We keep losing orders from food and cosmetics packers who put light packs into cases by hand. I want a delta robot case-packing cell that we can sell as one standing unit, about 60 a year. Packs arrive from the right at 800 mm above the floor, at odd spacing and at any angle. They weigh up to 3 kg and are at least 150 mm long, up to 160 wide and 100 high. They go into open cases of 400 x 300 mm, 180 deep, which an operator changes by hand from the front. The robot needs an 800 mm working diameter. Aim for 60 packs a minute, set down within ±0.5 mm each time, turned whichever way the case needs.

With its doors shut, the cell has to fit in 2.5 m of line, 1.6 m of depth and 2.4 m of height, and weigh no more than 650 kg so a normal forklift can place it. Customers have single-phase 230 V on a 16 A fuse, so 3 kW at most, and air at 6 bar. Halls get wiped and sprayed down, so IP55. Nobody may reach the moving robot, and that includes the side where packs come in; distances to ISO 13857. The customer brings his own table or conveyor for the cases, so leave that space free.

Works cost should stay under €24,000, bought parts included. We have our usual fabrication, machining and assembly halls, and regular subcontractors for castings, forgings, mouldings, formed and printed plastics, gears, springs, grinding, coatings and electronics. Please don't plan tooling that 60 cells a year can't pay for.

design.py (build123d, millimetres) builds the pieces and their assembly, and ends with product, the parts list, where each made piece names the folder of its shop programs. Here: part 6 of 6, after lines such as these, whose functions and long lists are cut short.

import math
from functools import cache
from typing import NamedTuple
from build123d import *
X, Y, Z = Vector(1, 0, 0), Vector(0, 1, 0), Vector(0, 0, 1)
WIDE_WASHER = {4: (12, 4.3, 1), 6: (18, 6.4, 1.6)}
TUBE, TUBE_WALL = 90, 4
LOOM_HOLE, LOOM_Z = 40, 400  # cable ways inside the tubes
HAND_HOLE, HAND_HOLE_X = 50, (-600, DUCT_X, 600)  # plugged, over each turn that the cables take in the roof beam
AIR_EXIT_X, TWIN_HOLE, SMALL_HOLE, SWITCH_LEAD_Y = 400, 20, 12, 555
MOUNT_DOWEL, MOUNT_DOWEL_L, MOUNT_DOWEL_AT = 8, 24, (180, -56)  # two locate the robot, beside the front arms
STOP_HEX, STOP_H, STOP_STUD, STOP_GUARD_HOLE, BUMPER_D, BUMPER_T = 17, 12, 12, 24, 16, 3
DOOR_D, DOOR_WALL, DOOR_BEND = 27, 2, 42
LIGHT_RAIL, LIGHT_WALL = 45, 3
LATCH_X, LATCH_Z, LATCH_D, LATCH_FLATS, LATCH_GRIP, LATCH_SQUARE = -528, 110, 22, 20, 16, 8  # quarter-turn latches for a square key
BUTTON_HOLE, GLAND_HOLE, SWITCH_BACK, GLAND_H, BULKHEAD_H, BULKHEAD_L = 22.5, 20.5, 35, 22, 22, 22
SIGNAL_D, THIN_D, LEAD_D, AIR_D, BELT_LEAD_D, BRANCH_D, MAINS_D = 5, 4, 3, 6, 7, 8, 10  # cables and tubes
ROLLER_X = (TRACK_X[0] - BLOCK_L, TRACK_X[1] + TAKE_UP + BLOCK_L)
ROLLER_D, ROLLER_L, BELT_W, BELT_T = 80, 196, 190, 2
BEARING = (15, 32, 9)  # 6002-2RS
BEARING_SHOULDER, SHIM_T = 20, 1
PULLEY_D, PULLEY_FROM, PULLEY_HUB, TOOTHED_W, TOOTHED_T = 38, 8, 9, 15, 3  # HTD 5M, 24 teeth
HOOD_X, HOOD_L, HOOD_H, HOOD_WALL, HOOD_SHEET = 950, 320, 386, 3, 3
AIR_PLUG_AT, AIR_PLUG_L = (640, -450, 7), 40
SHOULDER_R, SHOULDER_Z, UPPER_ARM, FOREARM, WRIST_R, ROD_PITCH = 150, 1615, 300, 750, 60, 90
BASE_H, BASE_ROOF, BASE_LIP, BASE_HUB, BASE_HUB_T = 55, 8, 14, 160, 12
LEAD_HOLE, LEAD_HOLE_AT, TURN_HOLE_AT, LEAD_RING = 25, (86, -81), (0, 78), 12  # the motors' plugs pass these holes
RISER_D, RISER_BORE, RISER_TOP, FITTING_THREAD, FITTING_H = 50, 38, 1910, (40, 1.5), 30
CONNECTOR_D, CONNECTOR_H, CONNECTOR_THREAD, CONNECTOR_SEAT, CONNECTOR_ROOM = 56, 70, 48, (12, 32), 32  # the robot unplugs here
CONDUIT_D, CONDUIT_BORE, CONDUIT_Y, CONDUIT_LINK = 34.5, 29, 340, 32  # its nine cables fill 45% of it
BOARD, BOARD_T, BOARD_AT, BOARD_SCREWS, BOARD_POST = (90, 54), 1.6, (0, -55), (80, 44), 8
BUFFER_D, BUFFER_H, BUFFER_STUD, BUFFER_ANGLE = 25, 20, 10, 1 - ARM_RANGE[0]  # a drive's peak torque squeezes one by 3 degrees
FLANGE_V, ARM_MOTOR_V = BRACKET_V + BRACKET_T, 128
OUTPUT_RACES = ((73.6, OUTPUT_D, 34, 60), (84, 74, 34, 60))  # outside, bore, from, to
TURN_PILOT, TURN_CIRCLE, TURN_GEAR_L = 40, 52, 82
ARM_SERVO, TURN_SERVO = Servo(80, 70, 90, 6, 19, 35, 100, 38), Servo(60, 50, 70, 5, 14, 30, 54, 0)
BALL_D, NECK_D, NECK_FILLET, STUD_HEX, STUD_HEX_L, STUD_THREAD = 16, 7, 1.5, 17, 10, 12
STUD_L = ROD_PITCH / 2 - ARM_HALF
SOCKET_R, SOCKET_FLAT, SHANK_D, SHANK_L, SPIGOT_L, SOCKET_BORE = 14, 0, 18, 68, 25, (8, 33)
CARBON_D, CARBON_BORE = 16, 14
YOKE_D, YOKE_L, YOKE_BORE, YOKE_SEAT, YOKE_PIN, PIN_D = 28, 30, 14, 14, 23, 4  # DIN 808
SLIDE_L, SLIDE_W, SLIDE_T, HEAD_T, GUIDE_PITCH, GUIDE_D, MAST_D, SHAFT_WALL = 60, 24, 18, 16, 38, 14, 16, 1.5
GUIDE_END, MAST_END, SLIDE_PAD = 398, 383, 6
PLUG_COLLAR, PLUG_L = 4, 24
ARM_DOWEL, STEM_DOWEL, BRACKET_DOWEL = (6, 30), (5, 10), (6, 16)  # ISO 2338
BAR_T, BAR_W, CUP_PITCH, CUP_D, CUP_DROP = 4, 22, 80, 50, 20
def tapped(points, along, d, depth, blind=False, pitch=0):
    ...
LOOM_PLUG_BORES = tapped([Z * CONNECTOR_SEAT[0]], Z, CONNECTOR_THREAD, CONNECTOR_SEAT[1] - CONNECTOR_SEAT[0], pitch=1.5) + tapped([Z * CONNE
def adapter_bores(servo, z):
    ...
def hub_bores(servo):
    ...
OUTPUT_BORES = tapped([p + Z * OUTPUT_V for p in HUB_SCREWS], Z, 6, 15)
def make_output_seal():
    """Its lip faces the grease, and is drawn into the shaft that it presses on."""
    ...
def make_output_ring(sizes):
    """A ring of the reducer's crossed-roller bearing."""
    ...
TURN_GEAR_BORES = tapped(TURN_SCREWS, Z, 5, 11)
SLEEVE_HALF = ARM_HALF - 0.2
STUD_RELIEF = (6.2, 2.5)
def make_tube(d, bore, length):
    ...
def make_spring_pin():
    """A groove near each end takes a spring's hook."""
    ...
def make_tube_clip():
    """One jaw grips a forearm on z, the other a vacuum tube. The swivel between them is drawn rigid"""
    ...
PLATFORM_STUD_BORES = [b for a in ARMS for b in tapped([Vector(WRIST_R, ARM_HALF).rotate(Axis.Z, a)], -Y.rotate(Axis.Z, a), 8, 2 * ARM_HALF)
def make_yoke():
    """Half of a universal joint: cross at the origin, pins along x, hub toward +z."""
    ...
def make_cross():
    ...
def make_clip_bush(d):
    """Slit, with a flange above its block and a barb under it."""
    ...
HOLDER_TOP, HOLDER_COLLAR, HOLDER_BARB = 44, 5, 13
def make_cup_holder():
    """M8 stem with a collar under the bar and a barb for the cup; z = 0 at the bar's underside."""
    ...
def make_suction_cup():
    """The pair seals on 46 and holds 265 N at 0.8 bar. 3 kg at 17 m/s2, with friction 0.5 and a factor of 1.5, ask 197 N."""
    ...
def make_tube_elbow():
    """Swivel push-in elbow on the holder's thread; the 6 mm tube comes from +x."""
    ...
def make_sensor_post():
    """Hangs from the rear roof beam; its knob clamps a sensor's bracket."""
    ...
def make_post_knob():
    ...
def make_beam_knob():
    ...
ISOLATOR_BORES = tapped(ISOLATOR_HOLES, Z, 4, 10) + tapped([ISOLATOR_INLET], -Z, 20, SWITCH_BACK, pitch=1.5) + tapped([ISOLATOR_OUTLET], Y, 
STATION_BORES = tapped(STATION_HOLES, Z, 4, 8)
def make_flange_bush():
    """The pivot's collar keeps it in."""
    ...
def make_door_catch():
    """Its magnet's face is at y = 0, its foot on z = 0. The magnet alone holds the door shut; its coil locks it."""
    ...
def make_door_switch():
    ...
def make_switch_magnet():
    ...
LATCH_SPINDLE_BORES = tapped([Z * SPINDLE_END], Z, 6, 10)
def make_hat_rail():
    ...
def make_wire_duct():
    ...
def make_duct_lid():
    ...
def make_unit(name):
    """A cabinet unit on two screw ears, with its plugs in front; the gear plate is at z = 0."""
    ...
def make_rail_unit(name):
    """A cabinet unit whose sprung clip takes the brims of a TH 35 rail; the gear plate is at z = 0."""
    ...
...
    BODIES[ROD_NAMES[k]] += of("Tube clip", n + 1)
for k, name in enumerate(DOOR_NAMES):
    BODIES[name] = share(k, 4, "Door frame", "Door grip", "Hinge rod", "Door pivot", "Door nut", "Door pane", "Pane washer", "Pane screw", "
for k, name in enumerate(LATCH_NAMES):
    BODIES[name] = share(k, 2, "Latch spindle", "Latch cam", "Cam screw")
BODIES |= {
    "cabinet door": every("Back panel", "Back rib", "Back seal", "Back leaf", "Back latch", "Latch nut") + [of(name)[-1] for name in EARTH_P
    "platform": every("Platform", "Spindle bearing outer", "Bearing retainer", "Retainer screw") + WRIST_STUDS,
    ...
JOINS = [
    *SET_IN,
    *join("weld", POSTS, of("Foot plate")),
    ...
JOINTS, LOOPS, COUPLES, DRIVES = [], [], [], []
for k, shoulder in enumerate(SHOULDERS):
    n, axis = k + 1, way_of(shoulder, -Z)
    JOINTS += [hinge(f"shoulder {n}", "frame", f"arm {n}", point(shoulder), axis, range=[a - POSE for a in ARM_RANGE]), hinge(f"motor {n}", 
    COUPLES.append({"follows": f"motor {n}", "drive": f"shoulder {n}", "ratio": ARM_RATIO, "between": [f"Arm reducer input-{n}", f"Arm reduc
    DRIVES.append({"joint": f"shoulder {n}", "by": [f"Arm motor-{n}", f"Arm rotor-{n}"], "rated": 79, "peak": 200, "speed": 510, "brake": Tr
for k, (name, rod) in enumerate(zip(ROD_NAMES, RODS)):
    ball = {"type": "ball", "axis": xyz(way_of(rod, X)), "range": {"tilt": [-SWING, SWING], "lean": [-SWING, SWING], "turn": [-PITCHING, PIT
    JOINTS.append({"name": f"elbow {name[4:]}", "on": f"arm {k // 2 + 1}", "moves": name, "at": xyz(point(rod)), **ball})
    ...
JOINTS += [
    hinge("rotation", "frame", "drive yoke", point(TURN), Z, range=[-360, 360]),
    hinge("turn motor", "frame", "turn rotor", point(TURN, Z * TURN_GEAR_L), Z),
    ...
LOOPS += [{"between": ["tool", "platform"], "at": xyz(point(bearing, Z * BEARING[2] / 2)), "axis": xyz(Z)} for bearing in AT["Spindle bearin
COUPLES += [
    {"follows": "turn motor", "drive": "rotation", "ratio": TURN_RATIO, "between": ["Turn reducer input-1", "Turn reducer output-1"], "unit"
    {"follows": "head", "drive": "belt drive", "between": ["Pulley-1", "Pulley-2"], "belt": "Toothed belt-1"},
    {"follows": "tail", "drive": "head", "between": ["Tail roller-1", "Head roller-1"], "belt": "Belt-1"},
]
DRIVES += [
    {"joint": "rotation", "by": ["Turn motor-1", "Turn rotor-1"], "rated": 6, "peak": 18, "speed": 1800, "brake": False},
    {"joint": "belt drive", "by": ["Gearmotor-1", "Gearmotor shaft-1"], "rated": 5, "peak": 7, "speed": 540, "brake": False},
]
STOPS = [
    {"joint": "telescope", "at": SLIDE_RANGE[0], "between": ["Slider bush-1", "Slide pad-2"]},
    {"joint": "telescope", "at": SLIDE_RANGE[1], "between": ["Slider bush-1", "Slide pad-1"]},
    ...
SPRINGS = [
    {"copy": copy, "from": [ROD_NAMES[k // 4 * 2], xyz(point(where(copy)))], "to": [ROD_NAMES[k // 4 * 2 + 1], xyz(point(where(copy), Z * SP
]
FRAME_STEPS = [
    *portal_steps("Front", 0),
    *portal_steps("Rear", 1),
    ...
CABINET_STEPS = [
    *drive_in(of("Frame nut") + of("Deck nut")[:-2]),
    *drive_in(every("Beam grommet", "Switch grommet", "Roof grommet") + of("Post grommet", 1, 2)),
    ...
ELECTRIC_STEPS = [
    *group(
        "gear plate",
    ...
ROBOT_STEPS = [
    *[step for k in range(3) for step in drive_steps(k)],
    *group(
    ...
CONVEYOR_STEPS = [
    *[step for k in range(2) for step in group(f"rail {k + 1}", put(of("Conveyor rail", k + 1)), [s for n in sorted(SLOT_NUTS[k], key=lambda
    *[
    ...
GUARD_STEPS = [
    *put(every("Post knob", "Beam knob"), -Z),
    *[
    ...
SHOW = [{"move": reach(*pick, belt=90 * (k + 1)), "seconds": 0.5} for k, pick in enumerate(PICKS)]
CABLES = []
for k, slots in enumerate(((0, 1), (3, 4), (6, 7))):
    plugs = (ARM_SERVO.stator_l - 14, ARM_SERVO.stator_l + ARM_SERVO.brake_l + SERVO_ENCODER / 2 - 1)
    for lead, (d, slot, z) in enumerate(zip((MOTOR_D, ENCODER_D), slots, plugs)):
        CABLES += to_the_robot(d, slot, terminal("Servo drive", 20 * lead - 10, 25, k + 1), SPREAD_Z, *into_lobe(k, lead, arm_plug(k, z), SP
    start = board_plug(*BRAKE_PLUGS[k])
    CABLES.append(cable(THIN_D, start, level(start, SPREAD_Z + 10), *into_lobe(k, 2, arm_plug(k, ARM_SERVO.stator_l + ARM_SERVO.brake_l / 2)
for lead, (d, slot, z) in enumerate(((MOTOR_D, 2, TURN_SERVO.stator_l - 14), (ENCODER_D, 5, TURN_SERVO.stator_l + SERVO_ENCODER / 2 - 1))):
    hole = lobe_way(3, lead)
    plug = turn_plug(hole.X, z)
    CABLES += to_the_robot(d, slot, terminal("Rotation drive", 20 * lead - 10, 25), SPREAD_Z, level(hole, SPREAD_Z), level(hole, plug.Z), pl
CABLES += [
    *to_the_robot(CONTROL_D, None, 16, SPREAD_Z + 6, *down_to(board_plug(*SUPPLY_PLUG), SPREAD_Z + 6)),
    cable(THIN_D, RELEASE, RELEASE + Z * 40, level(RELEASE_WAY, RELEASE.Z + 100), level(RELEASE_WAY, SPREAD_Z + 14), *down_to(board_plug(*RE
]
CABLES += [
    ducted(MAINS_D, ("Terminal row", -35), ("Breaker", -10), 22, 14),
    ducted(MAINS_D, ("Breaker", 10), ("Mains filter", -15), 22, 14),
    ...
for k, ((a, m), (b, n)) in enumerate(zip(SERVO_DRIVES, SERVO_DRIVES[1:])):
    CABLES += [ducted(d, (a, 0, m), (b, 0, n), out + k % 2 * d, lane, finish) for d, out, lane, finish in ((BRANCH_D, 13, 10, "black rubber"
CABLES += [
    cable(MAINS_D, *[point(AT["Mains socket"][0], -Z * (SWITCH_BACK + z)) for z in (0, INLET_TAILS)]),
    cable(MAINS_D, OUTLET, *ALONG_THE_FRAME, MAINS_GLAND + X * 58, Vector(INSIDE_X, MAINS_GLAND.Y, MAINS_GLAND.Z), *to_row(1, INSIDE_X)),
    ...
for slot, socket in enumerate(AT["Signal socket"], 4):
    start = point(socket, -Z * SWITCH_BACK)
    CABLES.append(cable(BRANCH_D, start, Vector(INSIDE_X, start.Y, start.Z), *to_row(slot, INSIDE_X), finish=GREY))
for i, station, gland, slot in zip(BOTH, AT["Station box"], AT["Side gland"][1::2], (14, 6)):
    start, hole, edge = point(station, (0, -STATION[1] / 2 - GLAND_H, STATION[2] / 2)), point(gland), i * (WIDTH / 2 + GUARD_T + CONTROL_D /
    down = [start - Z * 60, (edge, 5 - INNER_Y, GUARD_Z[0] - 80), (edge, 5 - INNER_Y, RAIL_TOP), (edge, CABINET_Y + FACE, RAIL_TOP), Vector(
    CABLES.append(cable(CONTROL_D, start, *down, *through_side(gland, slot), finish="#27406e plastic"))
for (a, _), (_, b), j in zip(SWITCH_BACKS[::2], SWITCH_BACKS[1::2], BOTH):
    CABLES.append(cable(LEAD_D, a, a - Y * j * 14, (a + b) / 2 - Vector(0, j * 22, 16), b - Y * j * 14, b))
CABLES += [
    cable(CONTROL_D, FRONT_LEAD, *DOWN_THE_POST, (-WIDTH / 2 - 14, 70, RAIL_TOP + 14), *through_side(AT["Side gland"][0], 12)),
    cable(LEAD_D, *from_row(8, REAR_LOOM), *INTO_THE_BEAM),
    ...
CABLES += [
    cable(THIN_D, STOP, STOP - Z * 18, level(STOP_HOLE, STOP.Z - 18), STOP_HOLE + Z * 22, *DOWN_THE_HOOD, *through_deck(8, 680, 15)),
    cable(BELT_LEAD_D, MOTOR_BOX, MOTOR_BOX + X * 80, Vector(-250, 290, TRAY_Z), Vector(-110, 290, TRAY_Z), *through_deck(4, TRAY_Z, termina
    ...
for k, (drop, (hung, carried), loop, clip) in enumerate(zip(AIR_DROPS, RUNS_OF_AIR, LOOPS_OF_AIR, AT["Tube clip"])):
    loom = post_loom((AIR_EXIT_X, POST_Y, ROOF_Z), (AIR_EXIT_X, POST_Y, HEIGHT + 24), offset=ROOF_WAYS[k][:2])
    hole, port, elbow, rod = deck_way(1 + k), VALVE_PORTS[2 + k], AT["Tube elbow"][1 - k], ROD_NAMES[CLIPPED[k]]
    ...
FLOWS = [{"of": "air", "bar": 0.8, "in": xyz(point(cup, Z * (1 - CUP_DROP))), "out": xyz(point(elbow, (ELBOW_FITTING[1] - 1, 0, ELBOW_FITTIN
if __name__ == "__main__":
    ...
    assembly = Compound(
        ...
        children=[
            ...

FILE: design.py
            *[p * make_unit("Servo drive") for p in AT["Servo drive"]],  # Servo drive
            *[p * make_unit("Rotation drive") for p in AT["Rotation drive"]],  # Rotation drive
            *[p * make_unit("Controller") for p in AT["Controller"]],  # Controller
            *[p * make_rail_unit("Power supply") for p in AT["Power supply"]],  # Power supply
            *[p * make_rail_unit("Safety relay") for p in AT["Safety relay"]],  # Safety relay
            *[p * make_rail_unit("Contactor") for p in AT["Contactor"]],  # Contactor
            *[p * make_unit("Mains filter") for p in AT["Mains filter"]],  # Mains filter
            *[p * make_rail_unit("Breaker") for p in AT["Breaker"]],  # Breaker
            *[p * make_unit("Belt inverter") for p in AT["Belt inverter"]],  # Belt inverter
            *[p * make_rail_unit("Terminal row") for p in AT["Terminal row"]],  # Terminal row
            *[p * make_hat_rail() for p in AT["Hat rail"]],  # Hat rail
            *[p * make_wire_duct() for p in AT["Wire duct"]],  # Wire duct
            *[p * make_duct_lid() for p in AT["Duct lid"]],  # Duct lid
            *[p * make_valve_terminal() for p in AT["Valve terminal"]],  # Valve terminal
            *[p * make_air_cock() for p in AT["Air cock"]],  # Air cock
            *[p * make_regulator() for p in AT["Regulator"]],  # Regulator
            *[p * make_photocell() for p in AT["Photocell"]],
            *[p * make_sensor_box() for p in AT["Sensor box"]],  # Sensor box
            *[p * make_door_catch() for p in AT["Door catch"]],  # Door catch
            *[p * make_door_switch() for p in AT["Door switch"]],  # Door switch
            *[p * make_switch_magnet() for p in AT["Switch magnet"]],  # Switch magnet
            *[p * make_tube(14, 8.1, AIR_PLUG_L) for p in AT["Air plug"]],  # Air plug
            *[p * make_panel_head(26, 24, 20) for p in AT["Mains socket"]],  # Mains socket
            *[p * make_panel_head(24, 20, 20) for p in AT["Signal socket"]],  # Signal socket
            *[p * make_grommet(SMALL_HOLE, TUBE_WALL, (0, 0, AIR_D)) for p in AT["Beam grommet"]],  # Beam grommet
            *[p * make_grommet(TWIN_HOLE, TUBE_WALL, *SWITCH_WAYS) for p in AT["Switch grommet"]],  # Switch grommet
            *[p * make_grommet(TWIN_HOLE, TUBE_WALL, *ROOF_WAYS) for p in AT["Roof grommet"]],  # Roof grommet
            *[p * make_grommet(LOOM_HOLE, TUBE_WALL, (0, 0, 34)) for p in AT["Post grommet"]],  # Post grommet
            *[p * make_grommet(HAND_HOLE, TUBE_WALL) for p in AT["Beam plug"]],  # Beam plug
            *[p * make_grommet(LIGHT_LEAD_HOLE, HOOD_SHEET, (0, 0, THIN_D)) for p in AT["Lid grommet"]],  # Lid grommet

            *[p * make_grommet(LEAD_HOLE, BASE_HUB_T, *LOBE_WAYS) for p in AT["Lobe grommet"]],  # Lobe grommet
            *[p * make_tube(BEARING[1] - 0.1, 22, SHIM_T) for p in AT["Bearing shim"]],  # Bearing shim
            *[p * make_output_seal() for p in AT["Output seal"]],  # Output seal
            *[p * make_sensor_post() for p in AT["Sensor post"]],  # Sensor post
            *[p * make_post_knob() for p in AT["Post knob"]],  # Post knob
            *[p * make_beam_knob() for p in AT["Beam knob"]],  # Beam knob
            *[p * make_output_ring(OUTPUT_RACES[1]) for p in AT["Output bearing outer"]],  # Output bearing outer
            *[p * make_output_ring(OUTPUT_RACES[0]) for p in AT["Output bearing inner"]],  # Output bearing inner
            *[p * make_flange_bush() for p in AT["Hinge bush"]],  # Hinge bush
            *[p * make_slot_nut() for p in AT["Slot nut"]],  # Slot nut
            *[p * make_band(ROLLER_X[1] - ROLLER_X[0], ROLLER_D, BELT_T, BELT_W) for p in AT["Belt"]],  # Belt
            *[p * make_band(GEARMOTOR_XY.length, PULLEY_D, TOOTHED_T, TOOTHED_W) for p in AT["Toothed belt"]],  # Toothed belt
            *[p * make_pulley() for p in AT["Pulley"]],  # Pulley
            *[p * make_gearmotor() for p in AT["Gearmotor"]],  # Gearmotor
            *[p * make_gearmotor_shaft() for p in AT["Gearmotor shaft"]],  # Gearmotor shaft
            *[p * make_belt_encoder() for p in AT["Belt encoder"]],  # Belt encoder
            *[p * make_encoder_hub() for p in AT["Encoder hub"]],  # Encoder hub
            *[p * make_camera() for p in AT["Camera"]],  # Camera
            *[p * make_ring_light() for p in AT["Ring light"]],  # Ring light
            *[p * make_tube(CARBON_D, CARBON_BORE, FOREARM - 2 * SHANK_L) for p in AT["Forearm tube"]],  # Forearm tube
            *[p * make_tube(GUIDE_D, GUIDE_D - 2 * SHAFT_WALL, GUIDE_END - YOKE_L) for p in AT["Guide tube"]],  # Guide tube
            *[p * make_tube(MAST_D, MAST_D - 2 * SHAFT_WALL, MAST_END - YOKE_L - PLUG_COLLAR) for p in AT["Centre tube"]],  # Centre tube
            *[p * make_clip_bush(MAST_D) for p in AT["Guide bush"]],  # Guide bush
            *[p * make_clip_bush(GUIDE_D) for p in AT["Slider bush"]],  # Slider bush
            *[p * make_yoke() for p in AT["Yoke"]],  # Yoke
            *[p * make_cross() for p in AT["Cross"]],  # Cross
            *[p * make_spring_pin() for p in AT["Spring pin"]],  # Spring pin
            *[p * make_cup_holder() for p in AT["Cup holder"]],  # Cup holder
            *[p * make_suction_cup() for p in AT["Suction cup"]],  # Suction cup
            *[p * make_tube_elbow() for p in AT["Tube elbow"]],  # Tube elbow
            *[p * make_tube_clip() for p in AT["Tube clip"]],  # Tube clip
            *[p * make_tube(20.4, BEARING[0], BEARING[2]) for p in AT["Roller bearing inner"]],  # Roller bearing inner
            *[p * make_tube(BEARING[1], 21, BEARING[2]) for p in AT["Roller bearing outer"]],  # Roller bearing outer
            *[p * make_tube(20.4, BEARING[0], BEARING[2]) for p in AT["Spindle bearing inner"]],  # Spindle bearing inner
            *[p * make_tube(BEARING[1], 21, BEARING[2]) for p in AT["Spindle bearing outer"]],  # Spindle bearing outer
            *[p * make_dowel(*BRACKET_DOWEL) for p in AT["Bracket dowel"]],  # Bracket dowel
            *[p * make_dowel(MOUNT_DOWEL, MOUNT_DOWEL_L) for p in AT["Mounting dowel"]],  # Mounting dowel
            *[p * make_dowel(*ARM_DOWEL) for p in AT["Arm dowel"]],  # Arm dowel
            *[p * make_dowel(*STEM_DOWEL) for p in AT["Tool dowel"]],  # Tool dowel
            *[p * make_tube(*WIDE_WASHER[6]) for p in AT["Guard washer"]],  # Guard washer
            *[p * make_tube(*WIDE_WASHER[6]) for p in AT["Tunnel washer"]],  # Tunnel washer
            *[p * make_tube(*WIDE_WASHER[6]) for p in AT["Roof washer"]],  # Roof washer
            *[p * make_tube(*WIDE_WASHER[6]) for p in AT["Plate washer"]],  # Plate washer
            *[p * make_tube(*WIDE_WASHER[4]) for p in AT["Duct washer"]],  # Duct washer
            *[p * make_tube(*WIDE_WASHER[4]) for p in AT["Pane washer"]],  # Pane washer
            *[p * make_tube(*WIDE_WASHER[4]) for p in AT["Station washer"]],  # Station washer
            *[p * make_tube(*WIDE_WASHER[4]) for p in AT["Hood washer"]],  # Hood washer
            *[p * make_tube(*WIDE_WASHER[4]) for p in AT["Belt guard washer"]],  # Belt guard washer
            *[p * make_nut(8, 13, 6.8) for p in AT["Cup nut"]],  # Cup nut
            *[p * make_screw("ISO7380", 6, 20) for p in AT["Guard screw"]],  # Guard screw
            *[p * make_screw("ISO7380", 6, 16) for p in AT["Tunnel screw"]],  # Tunnel screw
            *[p * make_screw("ISO7380", 6, 20) for p in AT["Roof screw"]],  # Roof screw
            *[p * make_screw("ISO4762", 4, 12) for p in AT["Isolator screw"]],  # Isolator screw
            *[p * make_screw("ISO7380", 4, 12) for p in AT["Station screw"]],  # Station screw
            *[p * make_screw("ISO4762", 4, 8) for p in AT["Unit screw"]],  # Unit screw
            *[p * make_screw("ISO7380", 4, 6) for p in AT["Rail screw"]],  # Rail screw
            *[p * make_screw("ISO7380", 4, 8) for p in AT["Duct screw"]],  # Duct screw
            *[p * make_screw("ISO4017", 6, 8) for p in AT["Cam screw"]],  # Cam screw
            *[p * make_screw("ISO7380", 6, 16) for p in AT["Deck screw"]],  # Deck screw
            *[p * make_screw("ISO10642", 4, 8) for p in AT["Back screw"]],  # Back screw
            *[p * make_screw("ISO4762", 6, 25) for p in AT["Valve screw"]],  # Valve screw
            *[p * make_screw("ISO4762", 4, 10) for p in AT["Air cock screw"]],  # Air cock screw
            *[p * make_screw("ISO7380", 4, 16) for p in AT["Pane screw"]],  # Pane screw
            *[p * make_screw("ISO7380", 4, 12) for p in AT["Strike screw"]],  # Strike screw
            *[p * make_screw("ISO4762", 4, 10) for p in AT["Catch screw"]],  # Catch screw
            *[p * make_screw("ISO4762", 3, 20) for p in AT["Switch screw"]],  # Switch screw
            *[p * make_screw("ISO4026", 3, 3) for p in AT["Encoder screw"]],  # Encoder screw
            *[p * make_screw("ISO10642", 6, 60) for p in AT["Hinge screw"]],  # Hinge screw
            *[p * make_screw("ISO7380", 6, 12) for p in AT["Bed screw"]],  # Bed screw
            *[p * make_screw("ISO4762", 8, 100) for p in AT["Block bolt"]],  # Block bolt
            *[p * make_screw("ISO4762", 4, 12) for p in AT["Cap screw"]],  # Cap screw
            *[p * make_screw("ISO4762", 6, 16) for p in AT["Motor plate screw"]],  # Motor plate screw
            *[p * make_screw("ISO4762", 6, 20) for p in AT["Gearmotor screw"]],  # Gearmotor screw
            *[p * make_screw("ISO4026", 4, 5) for p in AT["Pulley screw"]],  # Pulley screw
            *[p * make_screw("ISO4762", 4, 40) for p in AT["Belt guard screw"]],  # Belt guard screw
            *[p * make_screw("ISO4017", 6, 20) for p in AT["Foot bolt"]],  # Foot bolt
            *[p * make_screw("ISO4762", 6, 16) for p in AT["Leg bolt"]],  # Leg bolt
            *[p * make_screw("ISO7380", 6, 12) for p in AT["Photocell screw"]],
            *[p * make_screw("ISO7380", 6, 12) for p in AT["Regulator screw"]],  # Regulator screw
            *[p * make_screw("ISO7380", 6, 12) for p in AT["Sensor box screw"]],  # Sensor box screw
            *[p * make_screw("ISO7380", 6, 14) for p in AT["Hood foot screw"]],  # Hood foot screw
            *[p * make_screw("ISO7380", 4, 16) for p in AT["Hood screw"]],  # Hood screw
            *[p * make_screw("ISO7380", 4, 10) for p in AT["Light screw"]],  # Light screw
            *[p * make_screw("ISO4762", 4, 16) for p in AT["Stand screw"]],  # Stand screw
            *[p * make_screw("ISO4762", 3, 8) for p in AT["Camera screw"]],  # Camera screw
            *[p * make_screw("ISO4762", 6, 120) for p in AT["Bin screw"]],  # Bin screw
            *[p * make_screw("ISO4762", 16, 40) for p in AT["Mounting bolt"]],  # Mounting bolt
            *[p * make_screw("ISO4762", 8, 60) for p in AT["Bracket screw"]],  # Bracket screw
            *[p * make_screw("ISO4762", 6, 25) for p in AT["Tie screw"]],  # Tie screw
            *[p * make_screw("ISO4762", 5, 16) for p in AT["Turn reducer screw"]],  # Turn reducer screw
            *[p * make_screw("ISO7380", 4, 20) for p in AT["Housing screw"]],  # Housing screw
            *[p * make_screw("ISO7380", 4, 12) for p in AT["Top cover screw"]],  # Top cover screw
            *[p * make_screw("ISO4762", 3, 6) for p in AT["Board screw"]],  # Board screw
            *[p * make_screw("ISO4762", 6, 20) for p in AT["Arm motor screw"]],  # Arm motor screw
            *[p * make_screw("ISO4762", 5, 20) for p in AT["Turn motor screw"]],  # Turn motor screw
            *[p * make_screw("ISO4762", 4, 16) for p in AT["Hub screw"]],  # Hub screw
            *[p * make_screw("ISO4762", 5, 20) for p in AT["Arm reducer screw"]],  # Arm reducer screw
            *[p * make_screw("ISO7380", 3, 8) for p in AT["Fan screw"]],  # Fan screw
            *[p * make_screw("ISO4762", 6, 35) for p in AT["Arm screw"]],  # Arm screw
            *[p * make_screw("ISO7380", 3, 8) for p in AT["Retainer screw"]],  # Retainer screw
            *[p * make_screw("ISO4762", 5, 16) for p in AT["Tool screw"]],  # Tool screw
            *[p * make_screw("ISO7380", 4, 12) for p in AT["Bar screw"]],  # Bar screw
            *[p * make_screw("ISO7380", 4, 12) for p in AT["Cover screw"]],  # Cover screw
        ]
    )
    product = {
        "name": "Delta robot case-packing cell",
        "yearly": 60,
        "pieces": {
            "Front left post": made("Front left post", *STAINLESS),
            "Front right post": made("Front right post", *STAINLESS),
            "Rear left post": made("Rear left post", *STAINLESS),
            "Rear right post": made("Rear right post", *STAINLESS),
            "Front roof beam": made("Front roof beam", *STAINLESS),
            "Rear roof beam": made("Rear roof beam", *STAINLESS),
            "Side beam": made("Side beam", *STAINLESS),
            "Side rail": made("Side rail", *STAINLESS),
            "Front rail": made("Front rail", *STAINLESS),
            "Middle rail": made("Middle rail", *STAINLESS),
            "Rear rail": made("Rear rail", *STAINLESS),
            "Front cross beam": made("Front cross beam", *STAINLESS),
            "Rear cross beam": made("Rear cross beam", *STAINLESS),
            "Cable duct": made("Cable duct", *STAINLESS),
            "Knee brace": made("Knee brace", *STAINLESS),
            "Cabinet post": made("Cabinet post", *STAINLESS),
            "Cabinet left rail": made("Cabinet left rail", *STAINLESS),
            "Cabinet right rail": made("Cabinet right rail", *STAINLESS),
            "Cabinet front rail": made("Cabinet front rail", *STAINLESS),
            "Cabinet middle rail": made("Cabinet middle rail", *STAINLESS),
            "Cabinet rear rail": made("Cabinet rear rail", *STAINLESS),
            "Conveyor leg": made("Conveyor leg", *STAINLESS),
            "Hood upright": made("Hood upright", *PROFILES),
            "Hood rail": made("Hood rail", *PROFILES),
            "Hood cross rail": made("Hood cross rail", *PROFILES),
            "Foot plate": made("Foot plate", *STAINLESS),
            "Mounting plate": made("Mounting plate", *STAINLESS),
            "Buffer block": made("Buffer block", *STAINLESS),
            "Louvre panel": made("Louvre panel", *STAINLESS),
            "Splash baffle": made("Splash baffle", *STAINLESS),
            "Cabinet floor": made("Cabinet floor", *STAINLESS),
            "Deck": made("Deck", *STAINLESS),
            "Back panel": made("Back panel", *STAINLESS),
            "Back rib": made("Back rib", *STAINLESS),
            "Latch keeper": made("Latch keeper", *STAINLESS),
            "Plate upright": made("Plate upright", *STAINLESS),
            "Gear plate": made("Gear plate", *GALVANISED),
            "Isolator plate": made("Isolator plate", *STAINLESS),
            "Door frame": made("Door frame", *STAINLESS),
            "Door grip": made("Door grip", *STAINLESS),
            "Hinge rod": made("Hinge rod", *STAINLESS),
            "Door pivot": made("Door pivot", *STAINLESS),
            "Hinge block": made("Hinge block", *STAINLESS),
            "Slider bed": made("Slider bed", *STAINLESS),
            "Leg plate": made("Leg plate", *STAINLESS),
            "Bearing retainer": made("Bearing retainer", *STAINLESS),
            "Cabinet left side": made("Cabinet left side", *STAINLESS),
            "Cabinet right side": made("Cabinet right side", *STAINLESS),
            "Side guard": made("Side guard", *CLEAR_PC),
            "Isolator guard": made("Isolator guard", *CLEAR_PC),
            "Lower guard": made("Lower guard", *CLEAR_PC),
            "Infeed guard": made("Infeed guard", *CLEAR_PC),
            "Inner tunnel": made("Inner tunnel", *CLEAR_PET),
            "Outer tunnel": made("Outer tunnel", *CLEAR_PET),
            "Roof pane": made("Roof pane", *CLEAR_PC),
            "Door pane": made("Door pane", *CLEAR_PC),
            "Door strike": made("Door strike", *MAGNETIC),
            "Conveyor rail": made("Conveyor rail", *PROFILES),
            "Hood foot": made("Hood foot", *PROFILES),
            "Camera stand": made("Camera stand", *PROFILES),
            "End block": made("End block", *BRIGHT),
            "Head roller": made("Roller", *BRIGHT),
            "Tail roller": made("Roller", *BRIGHT),
            "Roller hub": made("Roller hub", *BRIGHT),
            "Head shaft": made("Head shaft", *TURNED_STEEL),
            "Tail shaft": made("Tail shaft", *TURNED_STEEL),
            "Motor plate": made("Motor plate", *BRIGHT),
            "Bin spacer": made("Bin spacer", *BLACK_TUBE),
            "Spindle spacer": made("Spindle spacer", *BRIGHT),
            "Tool stem": made("Tool stem", *BRIGHT),
            "Riser": made("Riser", *BRIGHT),
            "Bearing cap": made("Bearing cap", *BRIGHT_SHEET),
            "Encoder cap": made("Encoder cap", *BRIGHT_SHEET),
            "Hood lid": made("Hood lid", *BRIGHT_SHEET),
            "Foot rib": made("Foot rib", *BRIGHT_SHEET),
            "Cup bar": made("Cup bar", *BRIGHT_SHEET),
            "Top cover": made("Top cover", *BRIGHT_SHEET),
            "Hood side": made("Hood side", *BLACK_SHEET),
            "Hood end": made("Hood end", *BLACK_SHEET),
            "Bin wall": made("Bin wall", *BLACK_STEEL),
            "Bin floor": made("Bin floor", *BLACK_STEEL),
            "Belt guard": made("Belt guard", *BLACK_PRINT),
            "Base": made("Base", *RED_CASTING),
            "Centre plate": made("Centre plate", *RED_PLATE),
            "Turn housing": made("Turn housing", *BLACK_ALLOY),
            "Drive cover": made("Drive cover", *WHITE_ABS),
            "Cover gasket": made("Cover gasket", *EPDM),
            "Brake board": made("Brake board", *CIRCUIT),
            "Drive bracket": made("Drive bracket", *BLACK_ALLOY),
            "Arm inner half": made("Arm inner half", *BLACK_ALLOY),
            "Arm outer half": made("Arm outer half", *BLACK_ALLOY),
            "Rod socket": made("Rod socket", *BLACK_ALLOY),
            "Platform": made("Platform", *BLACK_ALLOY, threads=threads(PLATFORM_STUD_BORES)),
            "Shaft head": made("Shaft head", *BLACK_ALLOY),
            "Guide block": made("Guide block", *BLACK_ALLOY),
            "Slider block": made("Slider block", *BLACK_ALLOY),
            "Slide pad": made("Slide pad", *NBR),
            "Shaft plug": made("Shaft plug", *BLACK_ALLOY),
            "Spindle": made("Spindle", *TURNED_STEEL),

            "Elbow sleeve": made("Elbow sleeve", *TURNED_STEEL, threads=threads(tapped([Z * SLEEVE_HALF], -Z, 8, 2 * SLEEVE_HALF))),
            "Ball stud": made("Ball stud", *HARD_STEEL, threads=male(8, STUD_L + STUD_RELIEF[1], STUD_L + STUD_THREAD)),
            "Cup liner": made("Cup liner", *ACETAL),
            "Rod spring": made("Rod spring", *SPRING_STEEL),
            "Arm motor": bought(ARM_MOTOR, "black paint", 2000),
            "Arm rotor": bought(ARM_MOTOR, "steel", 650),
            "Arm brake": bought(ARM_MOTOR, "dark grey paint", 600),
            "Arm encoder": bought(ARM_MOTOR, "black plastic", 150),
            "Arm reducer": bought(ARM_GEAR, "blackened steel", 2400, threads=threads(adapter_bores(ARM_SERVO, ARM_MOTOR_V))),
            "Arm reducer output": bought(ARM_GEAR, "steel", 800, threads=threads(OUTPUT_BORES)),
            "Arm reducer input": bought(ARM_GEAR, "steel", 300, threads=threads(hub_bores(ARM_SERVO))),
            "Turn motor": bought(TURN_MOTOR, "black paint", 550),
            "Turn rotor": bought(TURN_MOTOR, "steel", 170),
            "Turn encoder": bought(TURN_MOTOR, "black plastic", 100),
            "Turn reducer": bought(TURN_GEAR, "blackened steel", 750, threads=threads(adapter_bores(TURN_SERVO, TURN_GEAR_L) + TURN_GEAR_BORES)),
            "Turn reducer output": bought(TURN_GEAR, "steel", 170),
            "Turn reducer input": bought(TURN_GEAR, "steel", 130, threads=threads(hub_bores(TURN_SERVO))),
            "Hub plug": bought("screw plug M10x1", "steel", 5, threads=male(10, 0, -6, 1)),
            "Arm buffer": bought("polyurethane buffer 25 x 20, 80 Shore A, with M6 stud", "black rubber", 17, threads=male(6, 0, -BUFFER_STUD)),
            "Door stop": bought(STOP_BOLT, "stainless steel", 26, threads=male(6, 0, -STOP_STUD)),
            "Door bumper": bought(STOP_BOLT, "black rubber", 0.7),
            "Air bulkhead": bought("push-in bulkhead for 6 mm tube, M10x1", "nickel", 26, threads=male(10, 0, -BULKHEAD_L, 1)),
            "Board pillar": bought("pillar M3 x 8, male and female", "brass", 1.5, threads=male(3, 0, -5) + threads(tapped([Z * BOARD_POST], -Z, 3, 7))),
            "Loom socket": bought("keyed hybrid socket, 52 poles, 250 V 16 A, IP67, M40 mount", "nickel", 150, threads=male(FITTING_THREAD[0], 0, -11, FITTING_THREAD[1]) + male(CONNECTOR_THREAD, *CONNECTOR_SEAT, 1.5)),
            "Loom plug": bought("keyed hybrid plug, 52 poles, 250 V 16 A, IP67, M40 outlet", "nickel", 210, threads=threads(LOOM_PLUG_BORES)),
            "Motor gland": bought("cable gland M16x1.5", "#b5202e plastic", 7, threads=male(16, 0, -9, 1.5)),
            "Side gland": bought("cable gland M20x1.5", "black plastic", 10, threads=male(20, 0, -9, 1.5)),
            "Mains gland": bought("cable gland M20x1.5 with strain relief", "black plastic", 10, threads=male(20, 0, -9, 1.5)),
            "Gland nut": bought("gland lock nut M20x1.5", "black plastic", 2, threads=threads(tapped([Z * 5], -Z, 20, 5, pitch=1.5))),
            "Isolator": bought("enclosed two-pole rotary isolator 230 V 25 A, IP65, M20 entries", "light grey plastic", 450, threads=threads(ISOLATOR_BORES)),
            "Isolator knob": bought("padlockable knob for a 6 mm square shaft", "red plastic", 20),
            "Filter fan": bought("filter fan 24 V 5 W, 55 m3/h, IP55", "light grey plastic", 500),
            "Seam strip": bought("polycarbonate H-profile for 6 mm sheet, 1050 long", "clear", 127, material="PC"),
            "Back seal": bought("self-adhesive EPDM foam strip 10 x 3", "black rubber", 14, material="foam"),
            "Back hinge": bought(CABINET_HINGE, "stainless steel", 48, material="stainless steel 304"),
            "Back leaf": bought(CABINET_HINGE, "stainless steel", 40, material="stainless steel 304"),
            "Back latch": bought(QUARTER_TURN, "stainless steel", 40, threads=male(LATCH_D, 0, -15, 1.5)),
            "Latch spindle": bought(QUARTER_TURN, "stainless steel", 16, threads=threads(LATCH_SPINDLE_BORES)),
            "Latch cam": bought("cam 36 mm for a quarter-turn latch", "stainless steel", 24),
            "Latch nut": bought("lock nut M22x1.5", "stainless steel", 10, threads=threads(tapped([Z * 5], -Z, LATCH_D, 5, pitch=1.5))),
            "Frame nut": rivet_nut(6, TUBE_WALL),
            "Deck nut": rivet_nut(6, LIGHT_WALL),
            "Hood nut": rivet_nut(4, HOOD_WALL),
            "Door nut": rivet_nut(4, DOOR_WALL + 0.65),
            "Pulley key": bought("parallel key DIN 6885 A 4 x 4 x 20", "steel", 2.4),
            "Take-up screw": bought("fully threaded socket screw M8 x 120, A2", "stainless steel", 48, threads=male(8, 0, -120)),
            "Yoke pin": bought("slotted spring pin ISO 8752 4 x 28", "blackened steel", 1.8),
            "Take-up nut": standard("ISO4035 M8"),
            "Earth nut": standard("ISO4032 M6"),
            "Earth stud": weld_stud(),
            "Plate stud": weld_stud(),
            "Plate nut": standard("ISO4032 M6"),
            "Gearmotor washer": standard("ISO7089 M6"),
            "Stop button": bought("emergency stop button, two break contacts, 22 mm mount", "red plastic", 70, threads=male(22, 0, -15, 1)),
            "Station box": bought(STATION_UNIT, "#e8c21e plastic", 220, threads=threads(STATION_BORES)),
            "Station stop": bought(STATION_UNIT, "red plastic", 70),
            "Station reset": bought(STATION_UNIT, "#2f5fa0 plastic", 30),
            "Switch nut": bought("lock nut M22x1", "black plastic", 3, threads=threads(tapped([Z * 5], -Z, 22, 5, pitch=1))),
            "Release button": bought("push button 24 V 3 A, IP67, 16 mm mount", "steel", 15, threads=male(16, 0, -20, 1)),
            "Button nut": bought("lock nut M16x1", "steel", 3, threads=threads(tapped([Z * 5], -Z, 16, 5, pitch=1))),
            "Conduit fitting": bought("snap-in conduit fitting M40x1.5", "black plastic", 30, threads=male(FITTING_THREAD[0], 0, -11, FITTING_THREAD[1])),
            "Conduit": bought("flexible cable conduit, 29 mm bore", "#c8202c plastic", 130, material="PVC", tube=CONDUIT_D),
            "Deck grommet": bought("nine-way membrane grommet 50 mm", "black rubber", 16, material="rubber"),
            "Filter mat": bought("filter foam mat G3, 8 mm", "white plastic", 12, material="foam"),
            "Earth lug": bought("earth ring terminal M6 with serrated washer", "brass", 2.5),
            "Servo drive": bought("servo drive 230 V 750 W, 5.5 A, 17 A peak, with safe torque off and brake contact", "dark grey plastic", 1300),
            "Rotation drive": bought("servo drive 230 V 200 W, 1.6 A, 5.8 A peak, with safe torque off", "dark grey plastic", 900),
            "Controller": bought("motion and vision controller 24 V 40 W", "dark grey plastic", 1800),
            "Power supply": bought("power supply 230 V to 24 V 10 A, four fused outputs", "dark grey plastic", 950),
            "Safety relay": bought("two-channel safety relay 24 V with monitored reset, delayed contacts and timed guard-lock release", "light grey plastic", 450),
            "Contactor": bought("contactor 230 V 25 A, 24 V coil, with mirror contact", "light grey plastic", 400),
            "Mains filter": bought("mains filter 230 V 20 A", "light grey plastic", 500),
            "Breaker": bought("two-pole circuit breaker C16", "light grey plastic", 250),
            "Belt inverter": bought("frequency inverter 230 V 200 W", "light grey plastic", 800),
            "Terminal row": bought("row of rail terminals with end clamps: L, N and earth 4 mm2, and 16 four-tier blocks", "grey plastic", 480),
            "Hat rail": bought("top-hat rail EN 60715 TH 35-7.5 x 360", "zinc steel", 130),
            "Wire duct": bought("slotted wiring duct 60 x 60 x 1000", "grey plastic", 330, material="PVC"),
            "Duct lid": bought("snap-on lid for a 60 mm wiring duct", "grey plastic", 150, material="PVC"),
            "Valve terminal": bought("valve terminal 24 V with two vacuum ejectors and vacuum switches", "grey paint", 1500),
            "Air cock": bought("air shut-off valve with quick coupling for 8 mm tube", "#4a5a72 paint", 200),
            "Regulator": bought("filter-regulator G1/4 with bracket", "grey paint", 300),
            "Photocell": bought("photocell 24 V on its bracket", "steel", 90),
            "Sensor box": bought("junction box for sensor leads, 24 V, IP67", "light grey plastic", 120),
            "Door catch": bought("magnetic door catch 60 N with guard locking 24 V 6 W, 500 N monitored, IP67", "steel", 330),
            "Door switch": bought("coded safety switch 24 V, two contacts", "#e8921e plastic", 12),
            "Switch magnet": bought("coded magnet for a safety switch", "dark grey plastic", 3),
            "Air plug": bought("quick-coupling air plug for 8 mm tube", "nickel", 25),
            "Mains socket": bought("mains inlet RST20i3, 230 V 20 A, IP66, M20 mount", "#2f5fa0 plastic", 35, threads=male(20, 0, -15, 1.5)),
            "Signal socket": bought("keyed panel socket, 17 poles, 24 V, IP67, M20 mount", "nickel", 40, threads=male(20, 0, -15, 1.5)),
            "Beam grommet": bought("rubber grommet 12 mm", "black rubber", 1, material="rubber"),
            "Switch grommet": bought("rubber grommet 20 mm", "black rubber", 2.8, material="rubber"),
            "Roof grommet": bought("rubber grommet 20 mm", "black rubber", 2.8, material="rubber"),
            "Post grommet": bought("rubber grommet 40 mm", "black rubber", 4.6, material="rubber"),
            "Beam plug": bought("rubber blanking plug 50 mm", "grey rubber", 18, material="rubber"),
            "Lid grommet": bought("rubber grommet 8 mm", "black rubber", 0.4, material="rubber"),
            "Lobe grommet": bought("split three-way rubber grommet 25 mm", "black rubber", 8, material="rubber"),
            "Bearing shim": bought("shim ring DIN 988 22 x 32 x 1", "steel", 3.3),
            "Output seal": bought("radial shaft seal 63 x 78 x 7, NBR", "black rubber", 9, material="rubber NBR"),
            "Sensor post": made("Sensor post", *STAINLESS),
            "Post knob": bought("star knob 34 mm with M8 stud", "stainless steel", 60, threads=male(8, 0, -15)),
            "Beam knob": bought("knob 20 mm on a stem, with M6 stud", "black plastic", 10, threads=male(6, 0, -8)),
            "Output bearing outer": bought(ARM_GEAR, "steel", 270),
            "Output bearing inner": bought(ARM_GEAR, "steel", 240),
            "Hinge bush": bought("plastic flange bush 12 x 14 x 17", "dark grey plastic", 1.5, material="acetal (POM)"),
            "Slot nut": bought("slot-8 T-nut M6 with spring ball", "zinc steel", 12, threads=threads(tapped([Z * -2.3], -Z, 6, 7.7))),
            "Belt": bought("polyurethane conveyor belt 190 x 2", "#8fb8e0 plastic", 1900, material="TPU"),
            "Toothed belt": bought("toothed belt HTD 460-5M-15", "black rubber", 28, material="rubber"),
            "Pulley": bought("toothed pulley HTD 24-5M-15, bore 12", "aluminium", 65, threads=threads(PULLEY_BORES)),
            "Gearmotor": bought(BELT_MOTOR, "#3c5a4c paint", 3900, threads=threads(GEARMOTOR_BORES)),
            "Gearmotor shaft": bought(BELT_MOTOR, "steel", 200),
            "Belt encoder": bought(BELT_ENCODER, "black paint", 90),
            "Encoder hub": bought(BELT_ENCODER, "steel", 10, threads=threads(ENCODER_HUB_BORES)),
            "Camera": bought("GigE camera 24 V 3 W with 8 mm lens, IP67", "black paint", 160, threads=threads(CAMERA_BORES)),
            "Ring light": bought("LED ring light 24 V 6 W, IP67", "black paint", 140, threads=threads(LIGHT_BORES)),
            "Forearm tube": bought("carbon fibre tube 16 x 14 x 614", "black plastic", 45.5, material="carbon fibre"),
            "Guide tube": bought("ground carbon fibre tube 14 x 11 x 368", "black plastic", 35, material="carbon fibre"),
            "Centre tube": bought("ground cross-wound carbon fibre tube 16 x 13 x 349", "black plastic", 37, material="carbon fibre"),
            "Guide bush": bought("slit plastic clip bush 16 x 18 x 18", "dark grey plastic", 1.5, material="acetal (POM)"),
            "Slider bush": bought("slit plastic clip bush 14 x 16 x 18", "dark grey plastic", 1.3, material="acetal (POM)"),
            "Yoke": bought(JOINT, "blackened steel", 65),
            "Cross": bought(JOINT, "steel", 22),
            "Spring pin": bought("grooved spring anchor pin 5 x 40", "stainless steel", 5.4),
            "Cup holder": bought("suction cup holder M8", "nickel", 21, threads=male(8, 0, HOLDER_TOP)),
            "Suction cup": bought("flat suction cup 50 mm, clear silicone", "clear", 8, material="silicone"),
            "Tube elbow": bought("swivel push-in elbow M8 for 6 mm tube", "#2f7fc0 plastic", 9, threads=threads(tapped([Z * -8], Z, 8, 8))),
            "Tube clip": bought("swivel clip for a 16 and a 6 mm tube", "black plastic", 1, material="PA6"),
            "Roller bearing inner": standard("BEARING 6002"),
            "Roller bearing outer": standard("BEARING 6002"),
            "Spindle bearing inner": standard("BEARING 6002"),
            "Spindle bearing outer": standard("BEARING 6002"),
            "Bracket dowel": standard("ISO2338 6x16"),
            "Mounting dowel": standard("ISO2338 8x24"),
            "Arm dowel": standard("ISO2338 6x30"),
            "Tool dowel": standard("ISO2338 5x10"),
            "Guard washer": bought("wide washer DIN 9021 M6", "stainless steel", 2.8),
            "Tunnel washer": bought("wide washer DIN 9021 M6", "stainless steel", 2.8),
            "Roof washer": bought("wide washer DIN 9021 M6", "stainless steel", 2.8),
            "Plate washer": bought("wide washer DIN 9021 M6", "stainless steel", 2.8),
            "Duct washer": bought("wide washer DIN 9021 M4", "stainless steel", 0.8),
            "Pane washer": bought("wide washer DIN 9021 M4", "stainless steel", 0.8),
            "Station washer": bought("wide washer DIN 9021 M4", "stainless steel", 0.8),
            "Hood washer": bought("wide washer DIN 9021 M4", "stainless steel", 0.8),
            "Belt guard washer": bought("wide washer DIN 9021 M4", "stainless steel", 0.8),
            "Cup nut": standard("ISO4032 M8"),
            "Guard screw": standard("ISO7380 M6x20"),
            "Tunnel screw": standard("ISO7380 M6x16"),
            "Roof screw": standard("ISO7380 M6x20"),
            "Isolator screw": standard("ISO4762 M4x12"),
            "Station screw": standard("ISO7380 M4x12"),
            "Unit screw": standard("ISO4762 M4x8"),
            "Rail screw": standard("ISO7380 M4x6"),
            "Duct screw": standard("ISO7380 M4x8"),
            "Cam screw": standard("ISO4017 M6x8"),
            "Deck screw": standard("ISO7380 M6x16"),
            "Back screw": standard("ISO10642 M4x8"),
            "Valve screw": standard("ISO4762 M6x25"),
            "Air cock screw": standard("ISO4762 M4x10"),
            "Pane screw": standard("ISO7380 M4x16"),
            "Strike screw": standard("ISO7380 M4x12"),
            "Catch screw": standard("ISO4762 M4x10"),
            "Switch screw": standard("ISO4762 M3x20"),
            "Encoder screw": standard("ISO4026 M3x3"),
            "Hinge screw": standard("ISO10642 M6x60"),
            "Bed screw": standard("ISO7380 M6x12"),
            "Block bolt": standard("ISO4762 M8x100"),
            "Cap screw": standard("ISO4762 M4x12"),
            "Motor plate screw": standard("ISO4762 M6x16"),
            "Gearmotor screw": standard("ISO4762 M6x20"),
            "Pulley screw": standard("ISO4026 M4x5"),
            "Belt guard screw": standard("ISO4762 M4x40"),
            "Foot bolt": standard("ISO4017 M6x20"),
            "Leg bolt": standard("ISO4762 M6x16"),
            "Photocell screw": standard("ISO7380 M6x12"),
            "Regulator screw": standard("ISO7380 M6x12"),
            "Sensor box screw": standard("ISO7380 M6x12"),
            "Hood foot screw": standard("ISO7380 M6x14"),
            "Hood screw": standard("ISO7380 M4x16"),
            "Light screw": standard("ISO7380 M4x10"),
            "Stand screw": standard("ISO4762 M4x16"),
            "Camera screw": standard("ISO4762 M3x8"),
            "Bin screw": standard("ISO4762 M6x120"),
            "Mounting bolt": standard("ISO4762 M16x40"),
            "Bracket screw": standard("ISO4762 M8x60"),
            "Tie screw": standard("ISO4762 M6x25"),
            "Turn reducer screw": standard("ISO4762 M5x16"),
            "Housing screw": standard("ISO7380 M4x20"),
            "Top cover screw": standard("ISO7380 M4x12"),
            "Board screw": standard("ISO4762 M3x6"),
            "Arm motor screw": standard("ISO4762 M6x20"),
            "Turn motor screw": standard("ISO4762 M5x20"),
            "Hub screw": standard("ISO4762 M4x16"),
            "Arm reducer screw": standard("ISO4762 M5x20"),
            "Fan screw": standard("ISO7380 M3x8"),
            "Arm screw": standard("ISO4762 M6x35"),
            "Retainer screw": standard("ISO7380 M3x8"),
            "Tool screw": standard("ISO4762 M5x16"),
            "Bar screw": standard("ISO7380 M4x12"),
            "Cover screw": standard("ISO7380 M4x12", "white paint"),
        },
        "bodies": BODIES,
        "joins": JOINS,
        "joints": JOINTS,
        "loops": LOOPS,
        "couples": COUPLES,
        "stops": STOPS,
        "springs": SPRINGS,
        "drives": DRIVES,
        "tools": [{"on": "Cup bar-1", "at": xyz(point(BAR, -Z * CUP_DROP)), "payload_kg": 3}],
        "cables": CABLES,
        "order": FRAME_STEPS + CABINET_STEPS + ROBOT_STEPS + CONVEYOR_STEPS + ELECTRIC_STEPS + GUARD_STEPS,
        "show": SHOW,
        "spec": {"size": [2134, 1397, 2134], "grams": 520000, "volts": 230, "watts": 3000, "ip": 55, "flows": FLOWS},
    }
